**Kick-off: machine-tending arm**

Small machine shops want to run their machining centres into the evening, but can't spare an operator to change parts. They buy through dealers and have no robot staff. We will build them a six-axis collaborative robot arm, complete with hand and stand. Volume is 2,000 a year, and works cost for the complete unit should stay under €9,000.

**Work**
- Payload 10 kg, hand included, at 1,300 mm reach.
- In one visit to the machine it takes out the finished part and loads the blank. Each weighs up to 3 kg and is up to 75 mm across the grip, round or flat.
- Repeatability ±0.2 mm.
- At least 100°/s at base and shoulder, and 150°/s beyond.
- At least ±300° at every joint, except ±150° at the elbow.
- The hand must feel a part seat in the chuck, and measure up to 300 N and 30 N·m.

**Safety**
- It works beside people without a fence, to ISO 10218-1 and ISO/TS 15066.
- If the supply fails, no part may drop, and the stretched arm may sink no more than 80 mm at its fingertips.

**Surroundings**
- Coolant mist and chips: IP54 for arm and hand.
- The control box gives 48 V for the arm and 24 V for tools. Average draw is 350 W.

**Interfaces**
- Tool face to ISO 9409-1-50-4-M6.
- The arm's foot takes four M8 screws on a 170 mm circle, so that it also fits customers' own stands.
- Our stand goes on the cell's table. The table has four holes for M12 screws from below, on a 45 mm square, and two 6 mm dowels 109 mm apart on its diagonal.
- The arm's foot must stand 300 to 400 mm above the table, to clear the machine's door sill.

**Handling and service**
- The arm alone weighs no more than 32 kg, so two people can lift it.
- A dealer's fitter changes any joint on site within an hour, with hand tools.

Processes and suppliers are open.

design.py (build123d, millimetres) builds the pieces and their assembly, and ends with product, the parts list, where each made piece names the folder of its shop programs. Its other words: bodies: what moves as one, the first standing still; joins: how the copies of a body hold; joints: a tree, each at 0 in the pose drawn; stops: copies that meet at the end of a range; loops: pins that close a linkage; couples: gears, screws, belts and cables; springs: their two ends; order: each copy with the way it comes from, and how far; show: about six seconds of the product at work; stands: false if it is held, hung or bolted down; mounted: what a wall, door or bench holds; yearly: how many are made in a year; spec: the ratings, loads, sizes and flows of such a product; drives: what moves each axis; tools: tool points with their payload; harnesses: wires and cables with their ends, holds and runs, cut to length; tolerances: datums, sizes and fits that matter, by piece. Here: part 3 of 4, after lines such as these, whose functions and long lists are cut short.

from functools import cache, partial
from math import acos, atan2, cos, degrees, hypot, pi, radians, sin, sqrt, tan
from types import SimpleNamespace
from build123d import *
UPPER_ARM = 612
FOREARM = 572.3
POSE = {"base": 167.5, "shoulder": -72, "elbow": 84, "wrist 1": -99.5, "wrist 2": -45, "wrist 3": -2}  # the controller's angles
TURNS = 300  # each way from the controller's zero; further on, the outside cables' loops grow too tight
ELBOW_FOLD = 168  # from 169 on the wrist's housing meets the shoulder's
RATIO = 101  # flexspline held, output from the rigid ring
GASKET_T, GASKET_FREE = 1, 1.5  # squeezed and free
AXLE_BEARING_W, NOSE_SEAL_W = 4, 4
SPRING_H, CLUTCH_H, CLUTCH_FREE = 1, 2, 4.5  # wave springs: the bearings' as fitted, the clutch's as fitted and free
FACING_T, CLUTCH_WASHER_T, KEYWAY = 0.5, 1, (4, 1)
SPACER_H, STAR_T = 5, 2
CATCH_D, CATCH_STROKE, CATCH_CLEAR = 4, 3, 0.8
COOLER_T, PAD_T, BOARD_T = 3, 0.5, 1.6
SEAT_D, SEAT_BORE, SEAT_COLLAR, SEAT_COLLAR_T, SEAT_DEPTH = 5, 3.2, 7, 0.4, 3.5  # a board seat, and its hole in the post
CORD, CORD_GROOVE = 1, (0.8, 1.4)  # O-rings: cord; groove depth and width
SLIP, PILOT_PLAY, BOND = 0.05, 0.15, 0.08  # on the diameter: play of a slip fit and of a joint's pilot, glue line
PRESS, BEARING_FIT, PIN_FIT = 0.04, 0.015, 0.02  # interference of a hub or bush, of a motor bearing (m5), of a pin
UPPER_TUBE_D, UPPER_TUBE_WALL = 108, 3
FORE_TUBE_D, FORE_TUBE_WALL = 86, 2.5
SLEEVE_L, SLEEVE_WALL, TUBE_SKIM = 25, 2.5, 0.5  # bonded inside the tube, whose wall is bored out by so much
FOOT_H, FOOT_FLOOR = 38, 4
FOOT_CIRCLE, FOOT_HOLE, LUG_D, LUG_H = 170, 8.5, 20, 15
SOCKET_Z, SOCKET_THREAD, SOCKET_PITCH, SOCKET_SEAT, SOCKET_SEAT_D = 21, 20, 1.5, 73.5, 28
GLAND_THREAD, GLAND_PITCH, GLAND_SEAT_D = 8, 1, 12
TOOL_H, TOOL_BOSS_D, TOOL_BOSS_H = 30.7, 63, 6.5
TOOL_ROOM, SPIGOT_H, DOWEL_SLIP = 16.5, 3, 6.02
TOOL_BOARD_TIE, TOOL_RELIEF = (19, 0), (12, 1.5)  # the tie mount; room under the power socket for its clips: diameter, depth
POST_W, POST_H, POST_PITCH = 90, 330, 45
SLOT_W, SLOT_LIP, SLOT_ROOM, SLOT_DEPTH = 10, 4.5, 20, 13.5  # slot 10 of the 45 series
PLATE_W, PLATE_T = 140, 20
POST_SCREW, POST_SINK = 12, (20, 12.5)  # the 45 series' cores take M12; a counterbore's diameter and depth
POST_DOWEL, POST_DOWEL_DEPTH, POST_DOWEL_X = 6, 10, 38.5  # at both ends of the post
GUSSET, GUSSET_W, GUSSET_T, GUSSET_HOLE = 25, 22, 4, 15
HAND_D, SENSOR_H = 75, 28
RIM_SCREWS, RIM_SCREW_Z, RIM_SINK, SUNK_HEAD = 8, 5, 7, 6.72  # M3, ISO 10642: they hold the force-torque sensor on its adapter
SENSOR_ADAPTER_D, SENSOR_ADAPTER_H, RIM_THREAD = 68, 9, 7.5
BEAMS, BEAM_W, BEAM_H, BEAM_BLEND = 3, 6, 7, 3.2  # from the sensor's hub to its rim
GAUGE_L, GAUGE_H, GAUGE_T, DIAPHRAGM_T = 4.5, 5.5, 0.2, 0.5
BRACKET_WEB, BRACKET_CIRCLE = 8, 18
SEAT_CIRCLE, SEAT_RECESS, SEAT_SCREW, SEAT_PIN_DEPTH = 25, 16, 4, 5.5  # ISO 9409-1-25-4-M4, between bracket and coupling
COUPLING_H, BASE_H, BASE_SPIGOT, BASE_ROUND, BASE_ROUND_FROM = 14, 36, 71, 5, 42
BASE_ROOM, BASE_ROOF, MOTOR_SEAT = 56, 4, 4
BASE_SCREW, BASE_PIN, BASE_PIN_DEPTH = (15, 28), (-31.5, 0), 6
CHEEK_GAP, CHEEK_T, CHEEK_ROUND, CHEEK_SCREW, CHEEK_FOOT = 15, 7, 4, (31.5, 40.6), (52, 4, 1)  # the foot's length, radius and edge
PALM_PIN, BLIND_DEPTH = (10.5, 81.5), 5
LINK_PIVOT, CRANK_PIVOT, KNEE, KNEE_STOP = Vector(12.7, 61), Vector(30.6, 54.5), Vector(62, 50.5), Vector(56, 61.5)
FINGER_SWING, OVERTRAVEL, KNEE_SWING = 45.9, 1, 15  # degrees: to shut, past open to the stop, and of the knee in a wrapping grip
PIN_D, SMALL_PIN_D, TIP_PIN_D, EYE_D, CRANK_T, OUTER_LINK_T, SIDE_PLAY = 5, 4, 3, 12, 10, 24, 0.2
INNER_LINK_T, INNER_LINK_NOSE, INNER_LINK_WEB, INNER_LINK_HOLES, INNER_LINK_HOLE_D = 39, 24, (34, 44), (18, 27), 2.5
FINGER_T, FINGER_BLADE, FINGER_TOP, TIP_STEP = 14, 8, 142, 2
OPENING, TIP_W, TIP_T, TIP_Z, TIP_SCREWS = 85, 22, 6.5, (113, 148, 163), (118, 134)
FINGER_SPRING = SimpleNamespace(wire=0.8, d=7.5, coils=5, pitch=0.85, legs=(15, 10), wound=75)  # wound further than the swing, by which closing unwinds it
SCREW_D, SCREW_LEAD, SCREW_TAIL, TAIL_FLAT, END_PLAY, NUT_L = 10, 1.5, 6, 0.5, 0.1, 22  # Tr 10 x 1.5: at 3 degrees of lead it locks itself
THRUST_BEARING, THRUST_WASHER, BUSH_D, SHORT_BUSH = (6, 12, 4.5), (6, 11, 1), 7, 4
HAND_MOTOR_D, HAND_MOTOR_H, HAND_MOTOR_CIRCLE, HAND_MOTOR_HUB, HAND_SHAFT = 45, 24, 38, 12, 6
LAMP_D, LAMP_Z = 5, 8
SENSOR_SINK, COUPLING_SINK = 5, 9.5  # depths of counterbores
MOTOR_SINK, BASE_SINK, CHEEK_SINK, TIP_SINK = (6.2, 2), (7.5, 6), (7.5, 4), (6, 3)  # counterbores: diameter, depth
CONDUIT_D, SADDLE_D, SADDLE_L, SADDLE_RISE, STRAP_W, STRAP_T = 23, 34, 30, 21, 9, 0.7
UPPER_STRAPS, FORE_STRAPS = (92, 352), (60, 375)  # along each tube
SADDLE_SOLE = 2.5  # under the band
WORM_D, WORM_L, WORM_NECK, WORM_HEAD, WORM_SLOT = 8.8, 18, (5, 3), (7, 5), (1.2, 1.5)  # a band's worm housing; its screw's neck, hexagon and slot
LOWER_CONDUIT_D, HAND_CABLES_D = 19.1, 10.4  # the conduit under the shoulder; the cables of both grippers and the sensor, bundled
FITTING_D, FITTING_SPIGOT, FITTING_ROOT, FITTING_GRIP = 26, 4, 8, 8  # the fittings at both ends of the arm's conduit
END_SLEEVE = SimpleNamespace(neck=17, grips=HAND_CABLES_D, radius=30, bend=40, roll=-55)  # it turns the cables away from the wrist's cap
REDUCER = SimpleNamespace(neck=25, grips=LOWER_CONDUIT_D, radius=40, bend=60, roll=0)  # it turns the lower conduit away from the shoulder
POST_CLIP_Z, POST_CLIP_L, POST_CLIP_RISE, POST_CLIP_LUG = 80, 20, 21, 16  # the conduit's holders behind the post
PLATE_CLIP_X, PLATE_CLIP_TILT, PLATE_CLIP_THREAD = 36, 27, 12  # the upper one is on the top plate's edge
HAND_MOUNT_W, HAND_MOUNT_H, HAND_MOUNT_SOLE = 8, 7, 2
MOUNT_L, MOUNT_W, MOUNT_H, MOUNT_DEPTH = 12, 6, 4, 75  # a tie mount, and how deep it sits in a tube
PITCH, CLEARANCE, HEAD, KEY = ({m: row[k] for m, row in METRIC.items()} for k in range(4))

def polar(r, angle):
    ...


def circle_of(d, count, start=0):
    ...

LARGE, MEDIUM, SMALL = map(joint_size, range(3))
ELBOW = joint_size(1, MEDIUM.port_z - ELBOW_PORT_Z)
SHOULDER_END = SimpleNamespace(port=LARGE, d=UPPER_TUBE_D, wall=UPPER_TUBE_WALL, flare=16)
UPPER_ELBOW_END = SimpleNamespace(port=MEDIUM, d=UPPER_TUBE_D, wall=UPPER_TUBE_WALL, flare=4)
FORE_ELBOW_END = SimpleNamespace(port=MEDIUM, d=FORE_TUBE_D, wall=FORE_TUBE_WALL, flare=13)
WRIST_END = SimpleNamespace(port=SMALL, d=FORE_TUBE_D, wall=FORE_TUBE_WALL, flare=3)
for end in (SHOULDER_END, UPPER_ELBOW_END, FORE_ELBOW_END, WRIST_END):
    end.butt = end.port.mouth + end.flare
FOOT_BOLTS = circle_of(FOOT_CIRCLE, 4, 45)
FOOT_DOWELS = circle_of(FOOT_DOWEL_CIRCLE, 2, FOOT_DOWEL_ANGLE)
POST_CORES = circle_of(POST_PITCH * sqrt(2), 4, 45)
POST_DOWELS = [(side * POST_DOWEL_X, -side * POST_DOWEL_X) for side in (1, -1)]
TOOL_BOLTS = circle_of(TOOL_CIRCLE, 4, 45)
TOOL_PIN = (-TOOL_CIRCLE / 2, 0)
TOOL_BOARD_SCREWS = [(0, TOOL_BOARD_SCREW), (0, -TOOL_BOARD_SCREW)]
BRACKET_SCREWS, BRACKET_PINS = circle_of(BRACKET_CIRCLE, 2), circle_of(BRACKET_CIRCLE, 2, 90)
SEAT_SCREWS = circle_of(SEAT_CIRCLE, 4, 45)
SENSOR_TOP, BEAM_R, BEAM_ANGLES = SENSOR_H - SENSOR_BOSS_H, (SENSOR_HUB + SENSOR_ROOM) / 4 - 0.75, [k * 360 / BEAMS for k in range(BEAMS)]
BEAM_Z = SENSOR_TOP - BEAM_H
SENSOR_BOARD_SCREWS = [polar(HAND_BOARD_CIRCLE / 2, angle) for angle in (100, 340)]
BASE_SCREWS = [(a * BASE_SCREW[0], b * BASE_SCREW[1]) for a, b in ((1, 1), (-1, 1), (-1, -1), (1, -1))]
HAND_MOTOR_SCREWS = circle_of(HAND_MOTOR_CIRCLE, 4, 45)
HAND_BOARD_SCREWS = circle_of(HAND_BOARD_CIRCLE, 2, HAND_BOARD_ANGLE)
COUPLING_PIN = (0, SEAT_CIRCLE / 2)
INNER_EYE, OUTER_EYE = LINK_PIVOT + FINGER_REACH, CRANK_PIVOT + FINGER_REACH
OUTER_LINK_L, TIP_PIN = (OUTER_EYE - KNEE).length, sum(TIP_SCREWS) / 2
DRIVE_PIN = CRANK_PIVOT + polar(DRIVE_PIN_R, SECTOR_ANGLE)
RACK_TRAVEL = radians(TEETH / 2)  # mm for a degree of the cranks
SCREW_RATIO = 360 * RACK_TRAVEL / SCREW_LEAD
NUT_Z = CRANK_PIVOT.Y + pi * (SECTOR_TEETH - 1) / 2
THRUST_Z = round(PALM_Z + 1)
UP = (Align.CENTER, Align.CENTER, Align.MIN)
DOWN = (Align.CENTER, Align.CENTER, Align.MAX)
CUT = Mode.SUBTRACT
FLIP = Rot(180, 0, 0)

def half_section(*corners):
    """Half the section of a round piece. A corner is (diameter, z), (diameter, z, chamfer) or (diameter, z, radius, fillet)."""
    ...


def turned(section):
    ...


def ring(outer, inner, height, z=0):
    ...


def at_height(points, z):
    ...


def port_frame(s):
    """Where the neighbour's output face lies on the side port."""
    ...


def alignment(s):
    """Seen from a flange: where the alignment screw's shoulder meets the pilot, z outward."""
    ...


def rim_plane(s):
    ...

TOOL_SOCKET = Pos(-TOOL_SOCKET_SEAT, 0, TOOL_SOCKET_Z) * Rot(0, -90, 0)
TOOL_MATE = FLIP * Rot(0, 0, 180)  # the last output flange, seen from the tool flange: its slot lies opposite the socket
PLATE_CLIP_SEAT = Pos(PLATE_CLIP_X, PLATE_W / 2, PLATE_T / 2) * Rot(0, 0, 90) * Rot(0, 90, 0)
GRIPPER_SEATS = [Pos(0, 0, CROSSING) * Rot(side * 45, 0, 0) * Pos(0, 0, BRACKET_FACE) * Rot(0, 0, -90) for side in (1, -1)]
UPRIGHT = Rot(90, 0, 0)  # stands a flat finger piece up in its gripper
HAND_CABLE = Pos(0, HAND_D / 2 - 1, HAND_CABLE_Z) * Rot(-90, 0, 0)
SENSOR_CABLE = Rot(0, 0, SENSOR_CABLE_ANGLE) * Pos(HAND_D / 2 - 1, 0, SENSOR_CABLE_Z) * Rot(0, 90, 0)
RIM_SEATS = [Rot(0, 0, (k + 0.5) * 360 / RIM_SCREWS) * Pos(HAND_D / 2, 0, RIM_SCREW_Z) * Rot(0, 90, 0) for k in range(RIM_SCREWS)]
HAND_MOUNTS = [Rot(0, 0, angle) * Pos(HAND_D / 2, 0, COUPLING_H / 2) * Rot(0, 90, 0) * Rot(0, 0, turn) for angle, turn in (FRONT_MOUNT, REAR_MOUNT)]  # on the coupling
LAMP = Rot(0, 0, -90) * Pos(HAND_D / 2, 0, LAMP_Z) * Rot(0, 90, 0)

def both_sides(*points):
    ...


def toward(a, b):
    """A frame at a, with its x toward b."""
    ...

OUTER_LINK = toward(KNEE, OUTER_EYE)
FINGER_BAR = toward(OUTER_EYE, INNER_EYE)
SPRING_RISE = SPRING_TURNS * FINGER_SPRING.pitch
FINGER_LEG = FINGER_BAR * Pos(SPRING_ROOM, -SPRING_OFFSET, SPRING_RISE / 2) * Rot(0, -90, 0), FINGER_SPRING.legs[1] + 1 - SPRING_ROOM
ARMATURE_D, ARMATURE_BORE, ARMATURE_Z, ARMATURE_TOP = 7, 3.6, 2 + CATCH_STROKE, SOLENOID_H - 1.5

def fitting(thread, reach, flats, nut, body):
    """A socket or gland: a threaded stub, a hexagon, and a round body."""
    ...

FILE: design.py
def make_socket_cap():
    """It is pushed onto the tool socket's collar while no tool is plugged in."""
    return turned(half_section((9.4, 2.5), (11, 2.5), (11, 8.5, 2, fillet), (0, 8.5), (0, 6), (9.4, 6)))


GLAND_L, GLAND_BORE = 12, 5


def make_gland():
    with BuildPart() as gland:
        add(fitting(GLAND_THREAD, 6, 10, 3, half_section((0, 3), (9.5, 3), (9.5, GLAND_L, 1.8), (0, GLAND_L))))
        Hole(GLAND_BORE / 2)
    return gland.part


def make_gauge():
    """A foil that is bonded round a beam: one half bridge under it, and one on its flanks."""
    with BuildPart() as foil:
        with Locations((0, 0, -GAUGE_T)):
            Box(GAUGE_L, BEAM_W + 2 * GAUGE_T, GAUGE_H, align=UP)
        Box(GAUGE_L, BEAM_W, GAUGE_H, align=UP, mode=CUT)
    return foil.part


def make_light_pipe():
    return turned(half_section((0, -10), (LAMP_D + PRESS, -10, 0.4), (LAMP_D + PRESS, 0), (7, 0), (7, 1.5, 1.2, fillet), (0, 1.5)))


def make_hand_motor():
    """An outer-rotor motor 16.5 high, under one planetary stage."""
    hub, floor = HAND_MOTOR_HUB + SLIP, -SCREW_TAIL - 1.5
    with BuildPart() as motor:
        revolve(half_section((0, -HAND_MOTOR_H), (HAND_MOTOR_D, -HAND_MOTOR_H, 1), (HAND_MOTOR_D, 0, 0.5), (hub, 0), (hub, floor), (0, floor)), Axis.Z)
        with Locations(*HAND_MOTOR_SCREWS):
            Hole(1.5, 5)
    return motor.part


def make_hand_motor_shaft():
    """The planet carrier's hub, with a D bore."""
    with BuildPart() as hub:
        Cylinder(HAND_MOTOR_HUB / 2, SCREW_TAIL + 1.4, align=DOWN)
        with BuildSketch():
            Circle(HAND_SHAFT / 2)
            with Locations((0, HAND_SHAFT - TAIL_FLAT)):
                Rectangle(HAND_SHAFT, HAND_SHAFT, mode=CUT)
        extrude(amount=-SCREW_TAIL - 0.5, mode=CUT)
    return hub.part


def make_thrust_race():
    """The washer that turns with the shaft."""
    bore, outer, height = THRUST_BEARING
    return ring(outer - 0.2, bore, (height - 2) / 2)


def make_thrust_bearing():
    """The standing washer, with cage and balls."""
    bore, outer, height = THRUST_BEARING
    with BuildPart() as bearing:
        add([ring(outer, bore + 0.2, (height - 2) / 2 + 0.2, height / 2 + 0.8), ring(outer - 0.3, bore + 0.3, 0.8, height / 2 - 0.4)])
        with Locations(*at_height(circle_of((bore + outer) / 2, 9, 20), height / 2)):
            Sphere(1)
    return bearing.part


def make_bush(length):
    return turned(half_section((PIN_D + SLIP, 0), (BUSH_D + PRESS, 0, 0.3), (BUSH_D + PRESS, length, 0.3), (PIN_D + SLIP, length)))


def make_gusset():
    with BuildPart() as gusset:
        with BuildSketch(Plane.XZ):
            Polygon((0, 0), (0, -GUSSET), (GUSSET_T, -GUSSET), (GUSSET, -GUSSET_T), (GUSSET, 0), align=None)
        extrude(amount=GUSSET_W / 2, both=True)
        with Locations((GUSSET_T, 0, -GUSSET_T)):
            Box(GUSSET, GUSSET_W - 5, GUSSET, align=(Align.MIN, Align.CENTER, Align.MAX), mode=CUT)
        with Locations(Pos(GUSSET_HOLE, 0, 0), Pos(0, 0, -GUSSET_HOLE) * Rot(0, -90, 0)):
            Hole(CLEARANCE[6] / 2, GUSSET_T)
    return gusset.part


def make_slot_nut():
    half = [(SLOT_W / 2 - 0.15, 1.8), (SLOT_W / 2 - 0.15, 0), (7.5, 0), (7.5, -5), (5, -7.5)]
    with BuildPart() as nut:
        with BuildSketch(Plane.YZ):
            Polygon(*half, *[(-y, z) for y, z in reversed(half)], align=None)
        extrude(amount=11, both=True)
        Hole(3)
    return nut.part


def make_tie_mount():
    with BuildPart() as mount:
        Box(MOUNT_L, MOUNT_W, MOUNT_H, align=UP)
        chamfer(mount.edges().filter_by(Axis.Y).group_by(Axis.Z)[-1], 2)
        with Locations((0, 0, 1)):
            Box(4, MOUNT_W, 1.8, align=UP, mode=CUT)
    return mount.part


def make_hand_mount():
    """A tie saddle; its screw's head lies under the tie."""
    with BuildPart() as mount:
        Box(MOUNT_L, HAND_MOUNT_W, HAND_MOUNT_H, align=UP)
        chamfer(mount.edges().filter_by(Axis.Y).group_by(Axis.Z)[-1], 1.5)
        with Locations((0, 0, HAND_MOUNT_SOLE + 2)):
            Box(4, HAND_MOUNT_W, 1.5, align=UP, mode=CUT)
        with Locations((0, 0, HAND_MOUNT_H)):
            CounterBoreHole(CLEARANCE[3] / 2, 3, HAND_MOUNT_H - HAND_MOUNT_SOLE)
    return mount.part


def strap_line(d, out=0):
    """What a band goes round: the tube, and the saddle's sole toward +x."""
    tube, sole, centre = d / 2 + out, d / 4 + out, d / 4 + SADDLE_SOLE
    angle = degrees(acos(d / 4 / centre))
    on_tube, on_sole = ([Vector(x, 0) + polar(r, a) for a in (angle, middle, -angle)] for x, r, middle in ((0, tube, 180), (centre, sole, 0)))
    with BuildSketch() as inside:
        with BuildLine():
            ThreePointArc(*on_tube)
            ThreePointArc(*on_sole)
            Line(on_tube[0], on_sole[0])
            Line(on_tube[2], on_sole[2])
        make_face()
    return inside.sketch


def make_strap(d):
    """A steel band with its worm housing and slotted hexagon screw toward -x."""
    worm, neck = Plane(Pos(-d / 2 - 4, 0, 0) * UPRIGHT), WORM_L / 2 + WORM_NECK[1]
    with BuildPart() as strap:
        with Locations(worm):
            Cylinder(WORM_D / 2, WORM_L)
            Cylinder(WORM_NECK[0] / 2, 2 * neck)
        with BuildSketch(worm.offset(neck)):
            RegularPolygon(WORM_HEAD[0] / 2, 6, major_radius=False)
        extrude(amount=WORM_HEAD[1])
        with Locations(worm.offset(neck + WORM_HEAD[1])):
            Box(WORM_D, *WORM_SLOT, align=DOWN, mode=CUT)
        extrude(strap_line(d, STRAP_T), STRAP_W / 2, both=True)
        extrude(strap_line(d), STRAP_W, both=True, mode=CUT)
    return strap.part


def make_saddle(d):
    """A conduit holder toward +x. The band runs through its slot and pulls its sole onto the tube."""
    with BuildPart() as saddle:
        with BuildSketch():
            with Locations((d / 2 + SADDLE_RISE, 0)):
                Rectangle(SADDLE_RISE + 10, SADDLE_D - 10, align=(Align.MAX, Align.CENTER))
                Circle(SADDLE_D / 2)
                Circle(CONDUIT_D / 2, mode=CUT)
            Circle(d / 2, mode=CUT)
        extrude(amount=SADDLE_L / 2, both=True)
        with BuildSketch():
            add(strap_line(d, STRAP_T + 0.5))
            add(strap_line(d), mode=CUT)
        extrude(amount=STRAP_W / 2 + 0.1, both=True, mode=CUT)
    return saddle.part


def make_post_clip():
    """A conduit holder, with a lug for one screw."""
    with BuildPart() as clip:
        with BuildSketch(Plane.YZ), Locations((0, POST_CLIP_RISE)):
            Rectangle(SADDLE_D - 10, POST_CLIP_RISE, align=(Align.CENTER, Align.MAX))
            Circle(SADDLE_D / 2)
            Circle(LOWER_CONDUIT_D / 2, mode=CUT)
        extrude(amount=POST_CLIP_L / 2, both=True)
        with BuildSketch(), Locations((POST_CLIP_LUG, 0)):
            Rectangle(POST_CLIP_LUG, SADDLE_D - 10, align=(Align.MAX, Align.CENTER))
            Circle(SADDLE_D / 2 - 5)
            Circle(CLEARANCE[6] / 2, mode=CUT)
        extrude(amount=GUSSET_T)
    return clip.part


def fitting_mouth(f):
    return Pos(f.radius, 0, FITTING_ROOT) * Rot(0, f.bend, 0) * Pos(-f.radius, 0)


def make_fitting(f):
    """A spigot that plugs into a saddle, a collar, a bend, and a mouth that grips what leaves it."""
    spigot, bore, entry = CONDUIT_D + 0.1, f.grips + 1.4, CONDUIT_D - 2.2
    with BuildPart() as fitting:
        revolve(half_section((entry, -FITTING_SPIGOT), (spigot, -FITTING_SPIGOT, 0.5), (spigot, 0), (FITTING_D, 0), (FITTING_D, 3), (f.neck, FITTING_ROOT),
                             (bore, FITTING_ROOT), (bore, FITTING_ROOT / 2)), Axis.Z)
        revolve(fitting.faces().sort_by(Axis.Z)[-1], Axis((f.radius, 0, FITTING_ROOT), (0, 1, 0)), f.bend)
        with Locations(fitting_mouth(f)):
            add(turned(half_section((bore, 0), (f.neck, 0), (f.neck - 1, FITTING_GRIP, 1, fillet), (f.grips, FITTING_GRIP, 1, fillet), (f.grips, 1))))
    return fitting.part


# ---------------------------------------------------------------- where everything stands

FOOT = Pos(0, 0, POST_H + PLATE_T)
OUT_1 = FOOT * Pos(0, 0, FOOT_H)
CASE_1 = OUT_1 * Rot(0, 0, POSE["base"] - 180)
OUT_2 = CASE_1 * port_frame(LARGE)
CASE_2 = OUT_2 * Rot(0, 0, POSE["shoulder"] - 90)
CASE_3 = CASE_2 * Pos(UPPER_ARM, 0, LARGE.port_z - MEDIUM.port_z) * Rot(0, 0, 180)
OUT_3 = CASE_3 * Rot(0, 0, POSE["elbow"] + 180)
CASE_ELBOW = OUT_3 * FLIP
CASE_4 = CASE_ELBOW * Pos(FOREARM, 0, ELBOW.port_z - SMALL.port_z) * Rot(0, 0, 180)
OUT_4 = CASE_4 * Rot(0, 0, 90 - POSE["wrist 1"])
CASE_5 = OUT_4 * port_frame(SMALL).inverse()
OUT_5 = CASE_5 * Rot(0, 0, 180 - POSE["wrist 2"])
CASE_6 = OUT_5 * port_frame(SMALL).inverse()
OUT_6 = CASE_6 * Rot(0, 0, 180 - POSE["wrist 3"])
TOOL = OUT_6 * TOOL_MATE.inverse()
TOOL_FACE = TOOL * Pos(0, 0, TOOL_H)
UPPER_TUBE = CASE_2 * port_frame(LARGE)
FORE_TUBE = CASE_ELBOW * port_frame(ELBOW)
GRIPPERS = [TOOL_FACE * seat * Pos(0, 0, COUPLING_H) for seat in GRIPPER_SEATS]

# Each size's gear (mean torque of the high-torque series), the controller's peak, the motor (torque, phase current, speed), and the joint's speed.
# The motors' torques are 17 kPa of shear in their air gaps, or less.
RATINGS = {
    "Large": SimpleNamespace(mean=281, peak=330, motor=4, amps=16, rpm=2100, speed=120),
    "Medium": SimpleNamespace(mean=140, peak=150, motor=1.85, amps=11.5, rpm=3100, speed=180),
    "Small": SimpleNamespace(mean=51, peak=54, motor=0.45, amps=2.8, rpm=3100, speed=180),
}
GEAR_EFFICIENCY = 0.7

PLACES, BODIES = {}, {"stand": []}
JOINS, JOINTS, COUPLES, LOOPS, STOPS, SPRINGS, DRIVES = ([] for _ in range(7))


def point(frame, *xyz):
    return [round(v, 3) for v in (frame * Pos(*xyz or (0, 0, 0))).position]


def way(frame, *xyz):
    return [round(v, 6) for v in (frame * Pos(*xyz or (0, 0, 1))).position - frame.position]


def one(piece, body, place):
    """Sets a copy on a body, and gives its name."""
    PLACES.setdefault(piece, []).append(place)
    name = f"{piece}-{len(PLACES[piece])}"
    BODIES.setdefault(body, []).append(name)
    return name


def many(piece, body, frame, points, local=Pos()):
    return [one(piece, body, frame * Pos(*p) * local) for p in points]


def put(names, frame, travel):
    """A step of the order: the copies come down the frame's z."""
    return {"put": [names] if isinstance(names, str) else names, "from": way(frame), "travel": travel}


def group(name, steps):
    return {"group": name, "steps": steps}

def bayonet(name, s, flange, carries_flange, body):
    """A group goes over the screw heads, or they through its keyholes, and twists home. The alignment screw locks it; a spanner then tightens the heads through the gap."""
    step, lock = put("@" + name, flange if carries_flange else flange * FLIP, 30), flange * alignment(s)
    return [{**step, "turn": {"at": point(flange), "axis": way(flange), "angle": -s.twist if carries_flange else s.twist}}, put(one(f"{s.name} alignment screw", body, lock), lock, 25)]


def flange_screws(s, flange, body):
    return put(many(f"{s.name} flange screw", body, flange, at_height(s.bolts, s.rim_t)), flange, 25)


def hinge(name, on, moves, frame, **more):
    JOINTS.append({"name": name, "type": "hinge", "on": on, "moves": moves, "at": point(frame), "axis": way(frame), **more})


def joint_module(name, s, case, out, parent, child, case_moves=False):
    """One joint: its copies, joins, motion and drive, and the steps that build it on the bench."""
    fixed, driven = (child, parent) if case_moves else (parent, child)
    spinning, slipping, lifting, below = f"{name} rotor", f"{name} slip clutch", f"{name} brake", case * FLIP
    on_case = lambda piece, place=Pos(): one(f"{s.name} {piece}", fixed, case * place)
    on_rotor = lambda piece, z=0: one(f"{s.name} {piece}", spinning, case * Pos(0, 0, z))
    on_output = lambda piece, z=0: one(f"{s.name} {piece}", driven, out * Pos(0, 0, z))

    body, stator, seal = on_case("housing"), on_case("stator"), on_case("output seal", Pos(0, 0, s.seal_z))
    coils = [on_case("end winding", Pos(0, 0, s.stack_top)), on_case("end winding", Pos(0, 0, s.stack_z) * FLIP)]
    shaft, rotor = on_rotor("motor shaft"), on_rotor("rotor")
    steady = [on_output("axle bearing inner ring", s.shaft_top - AXLE_BEARING_W), on_rotor("axle bearing outer ring", s.shaft_top - AXLE_BEARING_W)]
    front, rear = ([on_rotor("bearing inner ring", z), on_case("bearing outer ring", Pos(0, 0, z))] for z in (s.front_z, s.rear_z))
    preload, adapter = on_case("preload spring", Pos(0, 0, s.spacer_z)), on_case("adapter plate", Pos(0, 0, s.gear_top))
    adapter_seal = on_case("adapter O-ring", Pos(0, 0, s.gear_top + s.adapter_t / 2))
    cam, flexspline = on_rotor("wave generator"), on_case("flexspline")
    gear = [on_case("main bearing outer ring"), flexspline, cam, on_output("main bearing inner ring"), on_output("crossed rollers"), on_output("ring gear")]
    gear_seal = on_output("gear O-ring", s.web + 1.5 + CORD_GROOVE[1] / 2)
    flange, axle, magnet = on_output("output flange"), on_output("axle"), on_output("output encoder ring")
    sleeve, nose_seal, axle_spring = on_output("wear sleeve"), on_output("shaft seal", s.nose_seal_z), on_output("axle spring", s.shaft_top)
    star = one(f"{s.name} brake star", slipping, case * Pos(0, 0, s.star_z) * Rot(0, 0, 90 + 180 / s.spokes))
    facings = many(f"{s.name} clutch facing", slipping, case, [(0, 0, s.star_z - FACING_T), (0, 0, s.star_z + STAR_T)])
    spacer, washer = on_rotor("brake spacer", s.spacer_z), on_rotor("clutch washer", s.washer_z)
    clutch_spring, clip = on_rotor("clutch spring", s.clip_z - CLUTCH_H), on_rotor("circlip", s.clip_z)
    disc = on_rotor("motor encoder disc")
    deck = [on_case(piece, Pos(0, 0, z)) for piece, z in (("cooling plate", s.post_z), ("thermal pad", s.board_z - (SEAT_COLLAR_T + PAD_T) / 2), ("board", s.board_z))]
    seats = many("Board seat", fixed, case, at_height(s.posts, s.post_z + COOLER_T))
    catch = case * Pos(*s.catch, s.catch_z)
    solenoid, pin, spring = one("Brake solenoid", fixed, catch), one("Brake pin", lifting, catch), one("Brake spring", fixed, catch * Pos(0, 0, ARMATURE_Z + 2))
    bush, mount = on_case("wire bush", Pos(0, 0, s.board_z)), tie_mount(fixed, deck[-1], case * Pos(*s.board_tie[:2], s.board_z + BOARD_T) * Rot(0, 0, s.board_tie[2]))

    JOINS.extend([[stator, body, "glue"], [rotor, shaft, "glue"], [steady[1], shaft, "press"], [front[0], shaft, "press"], [rear[0], shaft, "press"], [cam, shaft, "press"],
                  [seal, body, "press"], [sleeve, flange, "press"], [nose_seal, flange, "press"], [axle, flange, "glue"], [spacer, shaft, "glue"], [clip, shaft, "snap"],
                  *[[facing, star, "glue"] for facing in facings], [disc, shaft, "glue"], [magnet, axle, "glue"], [bush, deck[-1], "snap"], *[[seat, body, "press"] for seat in seats]])
    limit, rating = ELBOW_FOLD if s is MEDIUM else TURNS, RATINGS[s.name]
    axis = below if s is SMALL else case
    hinge(name, parent, child, axis, range=[-limit - POSE[name], limit - POSE[name]])
    hinge(spinning, fixed, spinning, axis)
    hinge(slipping, spinning, slipping, axis, holds_by=[washer, facings[1]])
    COUPLES.append({"follows": spinning, "drive": name, "ratio": -RATIO if case_moves else RATIO, "between": [cam, flexspline if case_moves else gear[-1]], "unit": True})
    DRIVES.append({"joint": name, "by": [stator, rotor], "rated": min(rating.mean, round(rating.motor * RATIO * GEAR_EFFICIENCY)), "peak": rating.peak, "speed": rating.speed, "brake": True})
    JOINTS.append({"name": lifting, "type": "slide", "on": fixed, "moves": lifting, "at": point(catch), "axis": way(below), "range": [0, CATCH_STROKE]})
    STOPS.extend({"joint": lifting, "at": travel, "between": [pin, solenoid]} for travel in (0, CATCH_STROKE))
    SPRINGS.append({"copy": spring, "from": [fixed, point(catch, 0, 0, ARMATURE_TOP)], "to": [lifting, point(catch, 0, 0, ARMATURE_Z + 2)]})
    DRIVES.append({"joint": lifting, "by": [solenoid, pin], "rated": 1.4, "peak": 2.3, "speed": 100})

    steps = [
        {"put": [body]}, put([stator, *coils], below, s.back), put(preload, below, s.back),
        group(f"{name} shaft", [{"put": [shaft]}, put(rotor, below, s.back), put(front, below, s.back), put(rear, case, 40), put(steady, case, 20)]),
        put(f"@{name} shaft", below, s.board_z),
        group(f"{name} adapter", [{"put": [adapter]}, put(adapter_seal, case, 15)]), put(f"@{name} adapter", below, s.shelf),
        put(gear, below, s.shelf), put(many(f"{s.name} gear screw", fixed, case, at_height(s.gear_bolts, s.race_z), FLIP), below, s.shelf),
        put(gear_seal, below, 20), put(seal, below, 20),
        group(f"{name} output", [{"put": [flange]}, put([sleeve, nose_seal], case, 20), put(axle, below, s.board_z + 10)]), put(f"@{name} output", below, s.board_z + 10),
        put(many(f"{s.name} output screw", driven, out, s.ring_bolts, FLIP), below, 40),
        group(f"{name} star", [{"put": [star]}, put(facings[0], below, 10), put(facings[1], case, 10)]),
        # The shaft's tail and every piece of the clutch are degreased first. The star goes in with the anchor between two spokes; its slip torque is then tested.
        *[put(piece, case, s.d / 2) for piece in (spacer, f"@{name} star", washer, clutch_spring, clip, [solenoid, pin, spring])],
        *[put(piece, case, s.d / 2) for piece in (deck[0], seats, disc, axle_spring, magnet, *deck[1:], bush, mount.name)],
        put(many("Board screw", fixed, case, at_height(s.posts, s.board_z + BOARD_T)), case, s.d / 2),
    ]
    rings = [on_output("slide ring"), on_output("flat ring")]
    JOINS.append([rings[1], rings[0], "press"])  # a light hug only; the shoulders of flange and housing keep the ring on
    return SimpleNamespace(name=name, size=s, case=case, out=out, body=fixed, steps=steps, housing=body, board=deck[-1], coil=coils[0], solenoid=solenoid, mount=mount,
                           rings=[{"put": [band], "in_place": "wound"} for band in rings])  # the slit ring is wrapped on; the rubber one is stretched over the housing


def capped(s, case, body):
    """The steps that shut a housing."""
    posts = [one(f"Standoff {well.length}", body, case * Pos(well.x, well.y, well.boss)) for well in s.wells]
    gasket = one(f"{s.name} gasket", body, case * rim_plane(s).location * Pos(0, 0, (GASKET_T - GASKET_FREE) / 2))
    lid = one(f"{s.name} cap", body, case * Pos(0, 0, ELBOW.rim_z - MEDIUM.rim_z if s.passive else 0))
    screws = many("Cap screw", body, case, [(well.x, well.y, well.floor) for well in s.wells])
    return [put(names, case, s.d / 2) for names in (posts, gasket, lid, screws)]


def tube_link(name, body, near, far, near_frame, far_frame, entry):
    """A tube bonded to its two ends; near and far are (piece, end). The wires are led in by the places along it in entry."""
    tube = one(name, body, near_frame * Pos(0, 0, near[1].butt))
    wall = sqrt((far[1].d / 2 - far[1].wall) ** 2 - (MOUNT_W / 2) ** 2)
    mounts = [tie_mount(body, tube, far_frame * Rot(0, 0, angle) * Pos(wall, 0, MOUNT_DEPTH) * Rot(0, -90, 0)) for angle in (20, -20)]
    steps, bands = [{"put": [tube]}, put([mount.name for mount in mounts], far_frame * FLIP, MOUNT_DEPTH)], []
    for (piece, end), frame in ((near, near_frame), (far, far_frame)):
        sleeve, band = one(piece, body, frame), one(f"{end.port.name} tube band", body, frame)
        JOINS.extend([[sleeve, tube, "glue"], [band, sleeve, "press"]])  # the band only hugs, between two shoulders
        steps.append(put(sleeve, frame * FLIP, 2 * SLEEVE_L))
        bands.append({"put": [band], "in_place": "wound"})  # stretched over the housing
    return SimpleNamespace(tube=tube, steps=steps, bands=bands, mounts=mounts, frame=near_frame, entry=entry)


def stand():
    top = Pos(0, 0, POST_H)
    corners = [top * Rot(0, 0, 90 * k) * Pos(POST_W / 2, side * POST_PITCH / 2) for k in range(4) for side in (-1, 1)]
    slots = [corner * Pos(0, 0, -GUSSET_HOLE) * Rot(0, 90, 0) for corner in corners]
    pins = many("Post dowel", "stand", top, at_height(POST_DOWELS, 1 - POST_DOWEL_DEPTH))
    JOINS.extend([pin, "Post-1", "press"] for pin in pins)
    steps = [{"put": [one("Post", "stand", Pos())]}, put(pins, top, 30), put(one("Slot nut", "stand", POST_CLIP * Pos(POST_CLIP_LUG, 0, -SLOT_LIP)), top, POST_H),
             put([one("Slot nut", "stand", slot * Pos(0, 0, -SLOT_LIP)) for slot in slots], top, 40),
             put(one("Top plate", "stand", top), top, 30), put(many("Post screw", "stand", FOOT, at_height(POST_CORES, -POST_SINK[1])), top, 50)]
    for corner, slot in zip(corners, slots):
        under = corner * Pos(GUSSET_HOLE, 0, -GUSSET_T) * FLIP
        steps += [put(one("Gusset", "stand", corner), slot, 40), put(one("Gusset screw", "stand", under), under, 16),
                  put(one("Gusset screw", "stand", slot * Pos(0, 0, GUSSET_T)), slot, 40)]
    for clip in (PLATE_CLIP, POST_CLIP):
        steps += [put(one("Post clip", "stand", clip), clip, 20), put(one("Gusset screw", "stand", clip * Pos(POST_CLIP_LUG, 0, GUSSET_T)), clip, 40)]
    dowels = many("Foot dowel", "stand", FOOT, at_height(FOOT_DOWELS, -9))
    JOINS.extend([dowel, "Top plate-1", "press"] for dowel in dowels)
    return steps + [put(dowels, top, 30), put(one("Foot", "stand", FOOT), top, 30), put(many("Foot washer", "stand", FOOT, at_height(FOOT_BOLTS, LUG_H)), top, 40),
                    put(many("Foot bolt", "stand", FOOT, at_height(FOOT_BOLTS, LUG_H + 1.6)), top, 60), put(one("Base socket", "stand", BASE_SOCKET), BASE_SOCKET, 30)]


def finger_steps(name, flat, cheek, slide, nut):
    """One finger: a five-bar of crank, outer link, finger and inner link, which is a parallelogram while the knee rests on its stop.
    Gives the steps that build it on its cheek, and those that follow when the gear case is shut."""
    crank_body, knee_body, link_body, tip_body = (f"{name} {part}" for part in ("crank", "knee", "link", "tip"))
    pin = lambda d, length, body, centre, z=0: one(f"Pin {d}x{length}", body, flat * Pos(centre) * Pos(0, 0, z - length / 2))
    bush = lambda piece, length, body, centre: one(piece, body, flat * Pos(centre) * Pos(0, 0, -length / 2))
    pair = lambda body, centre, width: [one("Short bush", body, flat * Pos(centre) * side * Pos(0, 0, width / 2 - SHORT_BUSH)) for side in (Pos(), FLIP)]
    along_x, back = Rot(0, 90, 0), OPENING / 2 + TIP_T + FINGER_BLADE
    geared, inner, coil = flat * toward(CRANK_PIVOT, DRIVE_PIN), flat * toward(LINK_PIVOT, INNER_EYE), flat * OUTER_LINK * Pos(OUTER_LINK_L, 0) * Rot(0, 0, -90)
    crank, sector, outer, finger = one("Crank", crank_body, flat), one("Sector", crank_body, geared), one("Outer link", knee_body, flat * OUTER_LINK), one("Finger", tip_body, flat)
    link, tip, spring = one("Inner link", link_body, inner), one("Fingertip", tip_body, flat * Pos(OPENING / 2, 0) * along_x), one("Finger spring", knee_body, coil)
    pad = one("Jaw pad", tip_body, flat * Pos(OPENING / 2, 0) * along_x)
    JOINS.append([pad, tip, "glue"])
    screws = many("Tip screw", tip_body, flat, [(back - TIP_SINK[1], y) for y in TIP_SCREWS], along_x)
    dowel = one("Pin 3x10", tip_body, flat * Pos(back - 0.3, TIP_PIN) * Rot(0, -90, 0))
    drive, stop, pivot = pin(4, 14, crank_body, DRIVE_PIN), pin(5, 24, crank_body, KNEE_STOP), pin(5, 24, "tool", CRANK_PIVOT)
    knee, elbow, knuckle = pin(5, 24, knee_body, KNEE), pin(5, 24, knee_body, OUTER_EYE), pin(5, 24, link_body, INNER_EYE)
    stubs = [pin(5, 12, "tool", LINK_PIVOT, side * (CHEEK_GAP / 2 + 6.5)) for side in (1, -1)]
    hub_bush, knee_bush, finger_bush = bush("Pivot bush", FINGER_T, crank_body, CRANK_PIVOT), bush("Long bush", CRANK_T, crank_body, KNEE), bush("Pivot bush", FINGER_T, tip_body, INNER_EYE)
    eye_bushes, link_bushes = pair(tip_body, OUTER_EYE, FINGER_T), pair(link_body, LINK_PIVOT, INNER_LINK_T)
    pressed = {crank: [stop, hub_bush, knee_bush], sector: [drive, hub_bush], outer: [knee, elbow], finger: [finger_bush, dowel, *eye_bushes], link: [knuckle, *link_bushes], cheek: [pivot]}
    JOINS.extend([piece, seat, "press"] for seat, pieces in pressed.items() for piece in pieces)
    hinge(crank_body, "tool", crank_body, flat * Pos(CRANK_PIVOT))
    hinge(knee_body, crank_body, knee_body, flat * Pos(KNEE), range=[-KNEE_SWING, 0])
    hinge(link_body, "tool", link_body, flat * Pos(LINK_PIVOT))
    hinge(tip_body, knee_body, tip_body, flat * Pos(OUTER_EYE))
    LOOPS.append({"between": [tip_body, link_body], "at": point(flat, *INNER_EYE), "axis": way(flat)})
    COUPLES.append({"follows": crank_body, "drive": slide, "ratio": 1 / RACK_TRAVEL, "between": [sector, nut]})
    STOPS.extend([{"joint": knee_body, "at": 0, "between": [outer, stop]}, {"joint": knee_body, "at": -KNEE_SWING, "between": [outer, finger]}])
    SPRINGS.append({"copy": spring, "from": [knee_body, point(coil, FINGER_SPRING.d / 2, -FINGER_SPRING.legs[0], -SPRING_RISE / 2)],
                    "to": [tip_body, point(flat * FINGER_BAR, FINGER_SPRING.legs[1], -FINGER_SPRING.d / 2, SPRING_RISE / 2)]})
    built = [{"put": [crank]}, put(sector, geared * along_x, 30), put([hub_bush, knee_bush, drive], flat, 20), put(outer, flat * OUTER_LINK * along_x, 30), put([knee, stop], flat, 30),
             group(tip_body, [{"put": [finger]}, put([finger_bush, eye_bushes[0]], flat, 20), put(eye_bushes[1], flat * FLIP, 10), put(dowel, flat * along_x, 15),
                              put(spring, flat * FINGER_LEG[0], 20)]),
             put("@" + tip_body, flat * OUTER_LINK * along_x, 30), put(elbow, flat, 30)]
    return SimpleNamespace(first=[group(f"{name} half", [{"put": [cheek]}, put(pivot, flat * FLIP, 10), group(name, built), put("@" + name, flat * FLIP, 30)]), put(f"@{name} half", flat, 40)], stubs=stubs,
                           last=[group(link_body, [{"put": [link]}, put(link_bushes[0], flat, 10), put(link_bushes[1], flat * FLIP, 10)]),
                                 put("@" + link_body, inner * along_x * Rot(-60, 0, 0), 25), put(stubs[0], flat, 20), put(stubs[1], flat * FLIP, 20),
                                 put(knuckle, flat, 40), group(f"{name} jaw", [{"put": [tip]}, put(pad, flat * Rot(0, -90, 0), 10)]), put(f"@{name} jaw", flat * Rot(0, -90, 0), 10), put(screws, flat * along_x, 20)])


def knees_at_rest(name):
    """Until a workpiece pushes on the inner links, the springs keep the knees on their stops."""
    return {f"{name} {hand} knee": 0 for hand in ("right", "left")}


def gripper(name, frame):
    seat, floor, roof = (frame * Pos(0, 0, z) for z in (-COUPLING_H, -SPIGOT_H, BASE_H - BASE_ROOF))
    under, sides, turning, sliding = frame * FLIP, [frame * UPRIGHT, frame * Rot(0, 0, 180) * UPRIGHT], f"{name} screw", f"{name} nut"
    base, motor, shaft = one("Gripper base", "tool", frame), one("Gripper motor", "tool", roof), one("Gripper motor shaft", turning, roof)
    screw, nut, palm = one("Lead screw", turning, frame), one("Rack nut", sliding, frame * Pos(0, 0, NUT_Z)), one("Palm", "tool", frame)
    bearing = [one("Thrust race", turning, frame * Pos(0, 0, THRUST_Z)), one("Thrust bearing", "tool", frame * Pos(0, 0, THRUST_Z))]
    washer, bush = one("Thrust washer", "tool", frame * Pos(0, 0, BASE_H - THRUST_WASHER[2])), one("Short bush", "tool", frame * Pos(0, 0, THRUST_Z + THRUST_BEARING[2]))
    cheeks = [one("Cheek", "tool", side * Pos(0, 0, CHEEK_GAP / 2)) for side in sides]
    palm_pins = many("Pin 4x24", "tool", sides[0], at_height(both_sides(PALM_PIN), -12))
    base_pin, dowel = one("Pin 4x10", "tool", floor * Pos(*BASE_PIN, BASE_PIN_DEPTH) * FLIP), one("Coupling dowel", "tool", seat * Pos(*COUPLING_PIN, 0.5 - SEAT_PIN_DEPTH))
    lamp, gland, board = one("Light pipe", "tool", frame * LAMP), one("Gripper gland", "tool", frame * HAND_CABLE), one("Gripper board", "tool", floor * Pos(0, 0, PAD_T))
    hinge(name, "tool", turning, frame, range=[-OVERTRAVEL * SCREW_RATIO, FINGER_SWING * SCREW_RATIO], after=knees_at_rest(name))
    JOINTS.append({"name": sliding, "type": "slide", "on": "tool", "moves": sliding, "at": point(frame, 0, 0, NUT_Z), "axis": way(under)})
    COUPLES.append({"follows": sliding, "drive": name, "ratio": SCREW_LEAD / 360, "between": [nut, screw]})
    STOPS.append({"joint": name, "at": -OVERTRAVEL * SCREW_RATIO, "between": [nut, palm]})
    DRIVES.append({"joint": name, "by": [motor, shaft], "rated": 0.28, "peak": 0.75, "speed": 6000})  # at peak, 240 N on each fingertip when open and 180 when shut
    fingers = [finger_steps(f"{name} {hand}", side, cheek, sliding, nut) for hand, side, cheek in zip(("right", "left"), sides, cheeks)]
    JOINS.extend([[bush, palm, "press"], *[[pin, palm, "press"] for pin in palm_pins], [lamp, base, "press"], [base_pin, base, "press"], [dowel, "Dual bracket-1", "press"]])
    for finger, pair in zip(fingers, (cheeks, cheeks[::-1])):
        JOINS.extend([stub, cheek, "press"] for stub, cheek in zip(finger.stubs, pair))
    steps = [{"put": [base]}, put(base_pin, under, 15), put([motor, shaft], under, 60), put(many("Motor screw", "tool", frame, at_height(HAND_MOTOR_SCREWS, BASE_H - MOTOR_SINK[1])), frame, 30),
             put(lamp, frame * LAMP, 20), put(gland, frame * HAND_CABLE, 20), put(washer, frame, 20), put(screw, frame, 30), put(nut, frame, 40), put(bearing, frame, 15),
             group(f"{name} palm", [{"put": [palm]}, put(bush, under, 15), put(palm_pins, sides[0], 30)]), put(f"@{name} palm", frame, 15)]
    for finger, side in zip(fingers, sides):
        steps += [*finger.first, put(many("Cheek screw", "tool", side, at_height(both_sides(CHEEK_SCREW), CHEEK_GAP / 2 + CHEEK_T - CHEEK_SINK[1])), side, 40)]
    steps += [step for finger in fingers for step in finger.last]
    order = [put(dowel, frame, 20), put(one("Coupling", "tool", seat), frame, 20), put(many("Coupling screw", "tool", frame, at_height(SEAT_SCREWS, -COUPLING_SINK)), frame, 40),
             put(one("Gripper pad", "tool", floor), frame, 10), put(board, frame, 10), put(many("Cap screw", "tool", floor, at_height(HAND_BOARD_SCREWS, PAD_T + BOARD_T)), frame, 20),
             group(name, steps), put("@" + name, frame, 30), put(many("Gripper screw", "tool", frame, at_height(BASE_SCREWS, BASE_H - BASE_SINK[1])), frame, 60)]
    return SimpleNamespace(name=name, frame=frame, order=order, board=board, motor=motor, gland=gland, outlet=frame * HAND_CABLE)


def force_sensor():
    """Adapter and board go on the tool face. The body is gauged, sealed and calibrated on the bench, then plugged in, slid over the adapter and screwed at its rim."""
    face, floor, outlet = TOOL_FACE, TOOL_FACE * Pos(0, 0, SENSOR_ADAPTER_H), TOOL_FACE * SENSOR_CABLE
    body, diaphragm = one("Sensor body", "tool", face), one("Sensor diaphragm", "tool", face * Pos(0, 0, SENSOR_TOP))
    board, gland = one("Sensor board", "tool", floor * Pos(0, 0, PAD_T)), one("Sensor gland", "tool", outlet)
    gauges = [one("Strain gauge", "tool", face * Rot(0, 0, angle) * Pos(BEAM_R, 0, BEAM_Z)) for angle in BEAM_ANGLES]
    dowel, *hub_dowels = many("Tool dowel", "tool", face, [(*TOOL_PIN, -5.5), *at_height(BRACKET_PINS, SENSOR_H - 5.5)])  # m6 in H7 holes, and captive between the two pieces
    JOINS.extend([[dowel, "Tool flange-1", "press"], *[[pin, body, "press"] for pin in hub_dowels], *[[foil, body, "glue"] for foil in (*gauges, diaphragm)]])
    order = [put(dowel, face, 20), put(one("Sensor adapter", "tool", face), face, 20), put(many("Adapter screw", "tool", face, at_height(TOOL_BOLTS, SENSOR_ADAPTER_H - SENSOR_SINK)), face, 30),
             put(one("Sensor pad", "tool", floor), face, 10), put(board, face, 10), put(many("Cap screw", "tool", floor, at_height(SENSOR_BOARD_SCREWS, PAD_T + BOARD_T)), face, 20),
             group("sensor", [{"put": [body]}, put(gauges, face * FLIP, SENSOR_H), put([diaphragm, *hub_dowels], face, 20), put(gland, outlet, 20)]), put("@sensor", face, 30),
             *[put(one("Rim screw", "tool", face * seat * Pos(0, 0, (SUNK_HEAD - RIM_SINK) / 2)), face * seat, 12) for seat in RIM_SEATS]]
    return SimpleNamespace(name="sensor", order=order, board=board, gland=gland, outlet=outlet, gauges=gauges)


def dress(name, body, tube, frames):
    """Conduit saddles, each strapped to the tube by a band whose worm housing lies opposite."""
    steps = []
    for frame in frames:
        saddle, strap = one(f"{name} saddle", body, frame), one(f"{name} band clamp", body, frame)
        JOINS.extend([[strap, tube, "clamp"], [saddle, strap, "clamp"]])
        steps += [put(saddle, frame * Rot(0, 90, 0), 30), {"put": [strap], "in_place": "threaded"}]
    return steps


def tie_mount(body, wall, frame):
    """Stuck to a wall; the wires run along the frame's x."""
    name = one("Tie mount", body, frame)
    JOINS.append([name, wall, "glue"])
    return SimpleNamespace(name=name, frame=frame, height=MOUNT_H)


BASE_SOCKET = FOOT * Pos(SOCKET_SEAT, 0, SOCKET_Z) * Rot(0, 90, 0)
POST_CLIP = Pos(-POST_PITCH / 2, POST_W / 2, POST_CLIP_Z) * Rot(0, 0, 90) * Rot(0, 90, 0)
PLATE_CLIP = Pos(0, 0, POST_H) * PLATE_CLIP_SEAT * Rot(0, 0, 180 + PLATE_CLIP_TILT) * Pos(-POST_CLIP_LUG, 0)
UPPER_SADDLES = [UPPER_TUBE * Pos(0, 0, z) * Rot(0, 0, -90) for z in UPPER_STRAPS]
FORE_SADDLES = [FORE_TUBE * Pos(0, 0, z) * Rot(0, 0, 90) for z in FORE_STRAPS]
CONDUIT_END = FORE_SADDLES[1] * Pos(FORE_TUBE_D / 2 + SADDLE_RISE, 0, SADDLE_L / 2) * Rot(0, 0, END_SLEEVE.roll)
CONDUIT_START = UPPER_SADDLES[0] * Pos(UPPER_TUBE_D / 2 + SADDLE_RISE, 0, -SADDLE_L / 2) * Rot(180, 0, 0) * Rot(0, 0, REDUCER.roll)
JOINS.extend([["Conduit end sleeve-1", "Forearm saddle-2", "press"], ["Conduit reducer-1", "Upper arm saddle-1", "press"], ["Socket cap-1", "Tool socket-1", "press"]])
TOOL_BOARD = TOOL * FLIP * Pos(0, 0, PAD_T - TOOL_ROOM)

stand_steps = stand()
joint_1 = joint_module("base", LARGE, CASE_1, OUT_1, "stand", "shoulder link", case_moves=True)
joint_2 = joint_module("shoulder", LARGE, CASE_2, OUT_2, "shoulder link", "upper arm", case_moves=True)
joint_3 = joint_module("elbow", MEDIUM, CASE_3, OUT_3, "upper arm", "forearm")
joint_4 = joint_module("wrist 1", SMALL, CASE_4, OUT_4, "forearm", "wrist 1 link")
joint_5 = joint_module("wrist 2", SMALL, CASE_5, OUT_5, "wrist 1 link", "wrist 2 link")
joint_6 = joint_module("wrist 3", SMALL, CASE_6, OUT_6, "wrist 2 link", "tool")
modules = [joint_1, joint_2, joint_3, joint_4, joint_5, joint_6]
PORT_3, PORT_4 = CASE_3 * port_frame(MEDIUM), CASE_4 * port_frame(SMALL)
upper = tube_link("Upper tube", "upper arm", ("Shoulder tube end", SHOULDER_END), ("Upper elbow tube end", UPPER_ELBOW_END), UPPER_TUBE, PORT_3, [40])
fore = tube_link("Forearm tube", "forearm", ("Fore elbow tube end", FORE_ELBOW_END), ("Wrist tube end", WRIST_END), FORE_TUBE, PORT_4, [25 - ELBOW.port_x, 40])
cap_steps = [step for m in modules for step in capped(m.size, m.case, m.body)] + capped(ELBOW, CASE_ELBOW, "forearm")
sensor = force_sensor()
hands = [gripper(f"gripper {k}", frame) for k, frame in enumerate(GRIPPERS, 1)]
foot_mounts = [tie_mount("stand", "Foot-1", FOOT * Pos(12, side * 26, FOOT_FLOOR)) for side in (1, -1)]
tool_mount = tie_mount("tool", "Tool board-1", TOOL_BOARD * Pos(*TOOL_BOARD_TIE, BOARD_T) * Rot(0, 0, 90))
HAND_TIES = [GRIPPERS[1] * Pos(0, 0, -COUPLING_H) * seat for seat in HAND_MOUNTS]
hand_mounts = [SimpleNamespace(name=one("Hand tie mount", "tool", frame), frame=frame, height=HAND_MOUNT_H) for frame in HAND_TIES]

# Screws and nuts go in with medium threadlocker, which also seals the gear screws against grease. Tube ends are bonded in a jig that clocks their slots.
# Threadlocker cracks PC-ABS: the screws through the caps have a dry nylon patch instead, and the caps go on once the standoffs' threadlocker has cured.
# Sealant goes into the seams of each gripper's gear case as its cheeks go on.
ORDER = [
    *stand_steps, flange_screws(LARGE, OUT_1, "stand"), put([mount.name for mount in foot_mounts], FOOT, FOOT_H + 10),
    group("base joint", joint_1.steps), *bayonet("base joint", LARGE, OUT_1, True, "stand"), *joint_1.rings, flange_screws(LARGE, OUT_2, "shoulder link"),
    group("shoulder joint", joint_2.steps), *bayonet("shoulder joint", LARGE, OUT_2, True, "shoulder link"), *joint_2.rings, flange_screws(LARGE, UPPER_TUBE, "upper arm"),
    group("upper tube", upper.steps), *bayonet("upper tube", LARGE, UPPER_TUBE, True, "upper arm"),
    group("elbow joint", [*joint_3.steps, flange_screws(MEDIUM, PORT_3, "upper arm")]), *bayonet("elbow joint", MEDIUM, PORT_3, False, "upper arm"), *upper.bands,
    group("elbow housing", [{"put": [one("Elbow housing", "forearm", CASE_ELBOW)]}, flange_screws(MEDIUM, OUT_3, "forearm"), flange_screws(MEDIUM, FORE_TUBE, "forearm")]),
    *bayonet("elbow housing", MEDIUM, OUT_3, False, "forearm"), *joint_3.rings,
    group("forearm tube", fore.steps), *bayonet("forearm tube", MEDIUM, FORE_TUBE, True, "forearm"),
    group("wrist 1 joint", [*joint_4.steps, flange_screws(SMALL, PORT_4, "forearm")]), *bayonet("wrist 1 joint", SMALL, PORT_4, False, "forearm"), *fore.bands,
    group("wrist 2 joint", [*joint_5.steps, flange_screws(SMALL, OUT_4, "wrist 1 link")]), *bayonet("wrist 2 joint", SMALL, OUT_4, False, "wrist 1 link"), *joint_4.rings,
    group("wrist 3 joint", [*joint_6.steps, flange_screws(SMALL, OUT_5, "wrist 2 link")]), *bayonet("wrist 3 joint", SMALL, OUT_5, False, "wrist 2 link"), *joint_5.rings,
    group("tool flange", [
        {"put": [one("Tool flange", "tool", TOOL)]}, put(one("Tool pad", "tool", TOOL_BOARD * Pos(0, 0, -PAD_T)), OUT_6, 30), put(one("Tool board", "tool", TOOL_BOARD), OUT_6, 30),
        put(many("Cap screw", "tool", TOOL_BOARD, at_height(TOOL_BOARD_SCREWS, BOARD_T)), OUT_6, 30), put(tool_mount.name, OUT_6, 30),
        put(one("Tool socket", "tool", TOOL * TOOL_SOCKET), TOOL * TOOL_SOCKET, 20), flange_screws(SMALL, OUT_6, "tool")]),
    *bayonet("tool flange", SMALL, OUT_6, False, "tool"), *joint_6.rings, *cap_steps,
    *sensor.order, put(one("Dual bracket", "tool", TOOL_FACE), TOOL, 20), put(many("Bracket screw", "tool", TOOL_FACE, at_height(BRACKET_SCREWS, SENSOR_H + BRACKET_WEB)), TOOL, 70),
    *hands[0].order, *hands[1].order, *[put(mount.name, mount.frame, 10) for mount in hand_mounts],
    *[put(one("Cap screw", "tool", frame * Pos(0, 0, HAND_MOUNT_SOLE)), frame, 20) for frame in HAND_TIES],
    *dress("Upper arm", "upper arm", upper.tube, UPPER_SADDLES), *dress("Forearm", "forearm", fore.tube, FORE_SADDLES),
    put(one("Conduit end sleeve", "forearm", CONDUIT_END), CONDUIT_END, 8), put(one("Conduit reducer", "upper arm", CONDUIT_START), CONDUIT_START, 8),
    put(one("Socket cap", "tool", TOOL * TOOL_SOCKET), TOOL * TOOL_SOCKET, 10),
]

# ---------------------------------------------------------------- wiring

# Rails   +48V, 10 A: from the control box through the base socket, handed on from board to board. What braking feeds back goes
#         into the box's energy dump, which switches in at 54 V and hangs on the arm's side of the stop contactors.
#         +48V_WRIST: the same rail behind a 5 A fuse on the elbow's board, for AWG22 and Micro-Fit; the tool board has a 1 A fuse.
#         +12V, +5V and +3V3: made on each joint board, for the gate drivers, the encoders, and logic and bus.
#         +24V, 0.6 A: made on the tool board, for the tool socket.
#         +24V: from the control box through the conduit, 1 A peak to each gripper and 0.1 A to the force-torque sensor, each with an RS-485 pair of its own.
# Stop    category 1: a stop button makes the motors ramp down, and a safe timer in the control box opens its contactors 0.6 s later.
#         A joint that misses its telegrams for 8 ms, or its supply, ramps down by itself; the braking motor then feeds the rail.
#         At rest, or after 0.6 s, either processor opens its own brake switch and takes the torque off.
#         Once a joint stands without supply, the lower switches of its bridge short the motor's windings; a capacitor keeps their gates charged.
#         Only a joint that leaves its ramp, or whose board fails, drops its pin at speed; star, pin and anchor are sized for that.
# Motors  each from the three-phase bridge of its own joint board, by its leads at J3: 16, 11.5 and 2.8 A; at peak 18.7, 13.2 and 4.8 A.
#         A gripper's from the bridge of its board, limited to 4 A, and to 1.5 A until it reaches the part's width, by two contacts a phase at J2.
# Brakes  each solenoid from +48V through two switches in series, by its leads at J6: 0.67 A for 100 ms, then chopped to 0.17 A.
# Sensors both encoders of a joint are read by heads under its board. A gripper counts its motor's Hall sensors from the open stop.
#         The force-torque sensor's three gauges reach its board by their leads, at J2 to J4.
# Fuses   for the +48V rail, each gripper and the sensor are in the control box. The supply cable's screen earths the foot through the socket's shell.
# Bus     RS-485 on a twisted pair beside the supply, from J5 of one board to J4 of the next.

SOCKET_REFS = {("power", True): "J1", ("power", False): "J2", ("bus", True): "J4", ("bus", False): "J5"}  # by kind, and whether it feeds the board
BUS_WIRE, FINE_WIRE = "AWG26 silicone", "AWG28 silicone"
LEADS = {  # the motor's wire; free lengths of motor and brake leads, and of supply and bus from their plugs to their ties; the height of the wires' arch over the board
    "Large": SimpleNamespace(wire="AWG14 silicone", motor=54, brake=26, axle=(16, 32), port=(7.1, 47), arch=34, supply_d=5.8),
    "Medium": SimpleNamespace(wire="AWG16 silicone", motor=47, brake=24, axle=(15.5, 32), port=(6.3, 44), arch=17, supply_d=4.6),
    "Small": SimpleNamespace(wire="AWG22 silicone", motor=46, brake=21, axle=(15, 26), port=(4.7, 35), arch=18, supply_d=3.9),
}
BUS_D, GAUGE_LEAD = 2.4, 66
WRIST_HOP = ([190], [191])  # free lengths of supply and bus between the ties of two wrist joints
HARNESSES = []


def harness(name, after, ends, via, wires, holds=None, **cover):
    """One run from end a to end b."""
    HARNESSES.append({"name": name, "after": after, "ends": dict(zip("ab", ends)), "holds": holds or {}, "runs": [{"via": ["a", *via, "b"], **cover}], "wires": wires})


def straight_through(nets, size, colours, amps, pins=None):
    return [[net, f"a.{k}", f"b.{pins[k - 1] if pins else k}", f"{size} {colour}", amps] for k, (net, colour) in enumerate(zip(nets.split(), colours.split()), 1)]


def lane(kind, width):
    """Supply and bus lie side by side."""
    return -width / 6 if kind == "power" else width / 4


def tied(mount, d, aside=0):
    return {"tie": mount.name, "at": point(mount.frame, 0, aside, mount.height + d / 2), "along": way(mount.frame, 1, 0, 0)}


def board_end(m, kind, side):
    """The large boards are fed through their axles, the others through their ports."""
    feeds = (side == "axle") == (m.size is LARGE)
    return {"board": m.board, "ref": SOCKET_REFS[kind, feeds], "keyed": "none needed: like sockets have like nets"}

def by_axle(m, kind):
    """From a socket to the board's tie mount, in an arch over the board, and down the hollow axle."""
    s, leads, bus = m.size, LEADS[m.size.name], kind == "bus"
    (x, y, _), top, side = s.board_tie, s.board_z + BOARD_T, lane(kind, s.axle_bore)
    arch = [(0.6 * x, y + 0.4 * leads.arch, top + 0.7 * leads.arch), (0.2 * x, 0.8 * y, top + leads.arch), (0, -side, top + 5), (0, -side, top / 2), (0, -side, 2)]
    return SimpleNamespace(end=board_end(m, kind, "axle"), tail=[leads.axle[bus]], way=[point(m.case, *p) for p in arch],
                           tie=tied(m.mount, BUS_D if bus else leads.supply_d, lane(kind, 1.5 * MOUNT_W)))


def by_port(m, kind):
    """From a socket to the board's tab, down past the motor, and out of the port."""
    s, leads, bus = m.size, LEADS[m.size.name], kind == "bus"
    (x, y, _), top, side = s.sockets[f"port {kind}"], s.board_z + BOARD_T, lane(kind, s.axle_bore)
    tie = s.tab + ((0, (leads.supply_d + BUS_D) / 2 - 0.5, top + BUS_D / 2) if bus else (0, 0, top + leads.supply_d / 2 + 2))
    arch = [point(m.case, x + 7, y - 1, top + 14)] if bus else []
    return SimpleNamespace(end=board_end(m, kind, "port"), tail=[leads.port[bus], *arch], tie={"tie": m.board, "at": point(m.case, *tie), "along": way(m.case, 1, 0, 0)},
                           way=[point(m.case, *p) for p in ((tie.X + 9, tie.Y - 2, top - 8), (tie.X + 8, tie.Y / 3, s.port_z + 8), (s.port_x - 2, -side, s.port_z))])


def in_foot(kind):
    bus, side = kind == "bus", 1 if kind == "power" else -1
    pins = {"on": "Base socket-1", "by": "solder", "at": point(BASE_SOCKET, 4 * side, 0, -12), "out": way(BASE_SOCKET, 0, 0, -1), "row": way(BASE_SOCKET, 0, 1, 0), "pitch": 5}
    return SimpleNamespace(end=pins, tail=[61], way=[point(FOOT, -20, side * 18, 14), point(FOOT, -12, side * 4, 25)],
                           tie=tied(foot_mounts[bus], BUS_D if bus else LEADS["Large"].supply_d))


def in_tool(kind):
    """Supply and bus pass the tie mount opposite ways, and each curls in to the axis."""
    bus, side = kind == "bus", 1 if kind == "power" else -1
    return SimpleNamespace(end={"board": "Tool board-1", "ref": "J2" if bus else "J1"}, tail=[17], way=[point(TOOL_BOARD, 10, 7 * side, BOARD_T + 8)],
                           tie=tied(tool_mount, BUS_D if bus else LEADS["Small"].supply_d, lane(kind, 1.5 * MOUNT_W)))


def hop(name, after, source, target, size, amps, lengths, plugged=None, link=None, rail="+48V"):
    """Supply and bus from one board to the next. A tie behind each plug takes pull and twist; in a link, the wires are also tied down inside the tube's far end."""
    pairs = (("power", straight_through(f"GND {rail}", size, "black red", amps), {}), ("bus", straight_through("BUS_A BUS_B", BUS_WIRE, "white black", 0.05), {"cover": "twisted"}))
    for (kind, wires, cover), free in zip(pairs, lengths):
        near, far, later = source(kind), target(kind), {"after": plugged} if plugged else {}
        holds, between = {"near": near.tie, "far": far.tie | later}, []
        if link:
            holds["tube"] = tied(link.mounts[kind == "bus"], BUS_D if kind == "bus" else LEADS["Medium"].supply_d)
            between = [point(link.frame, 0, -lane(kind, 20), z) for z in link.entry] + ["tube", free[1]]
        harness(f"{name} {kind}", after, [near.end, far.end | later], [*near.tail, "near", free[0], *near.way, *between, *far.way[::-1], "far", *far.tail], wires, holds, **cover)
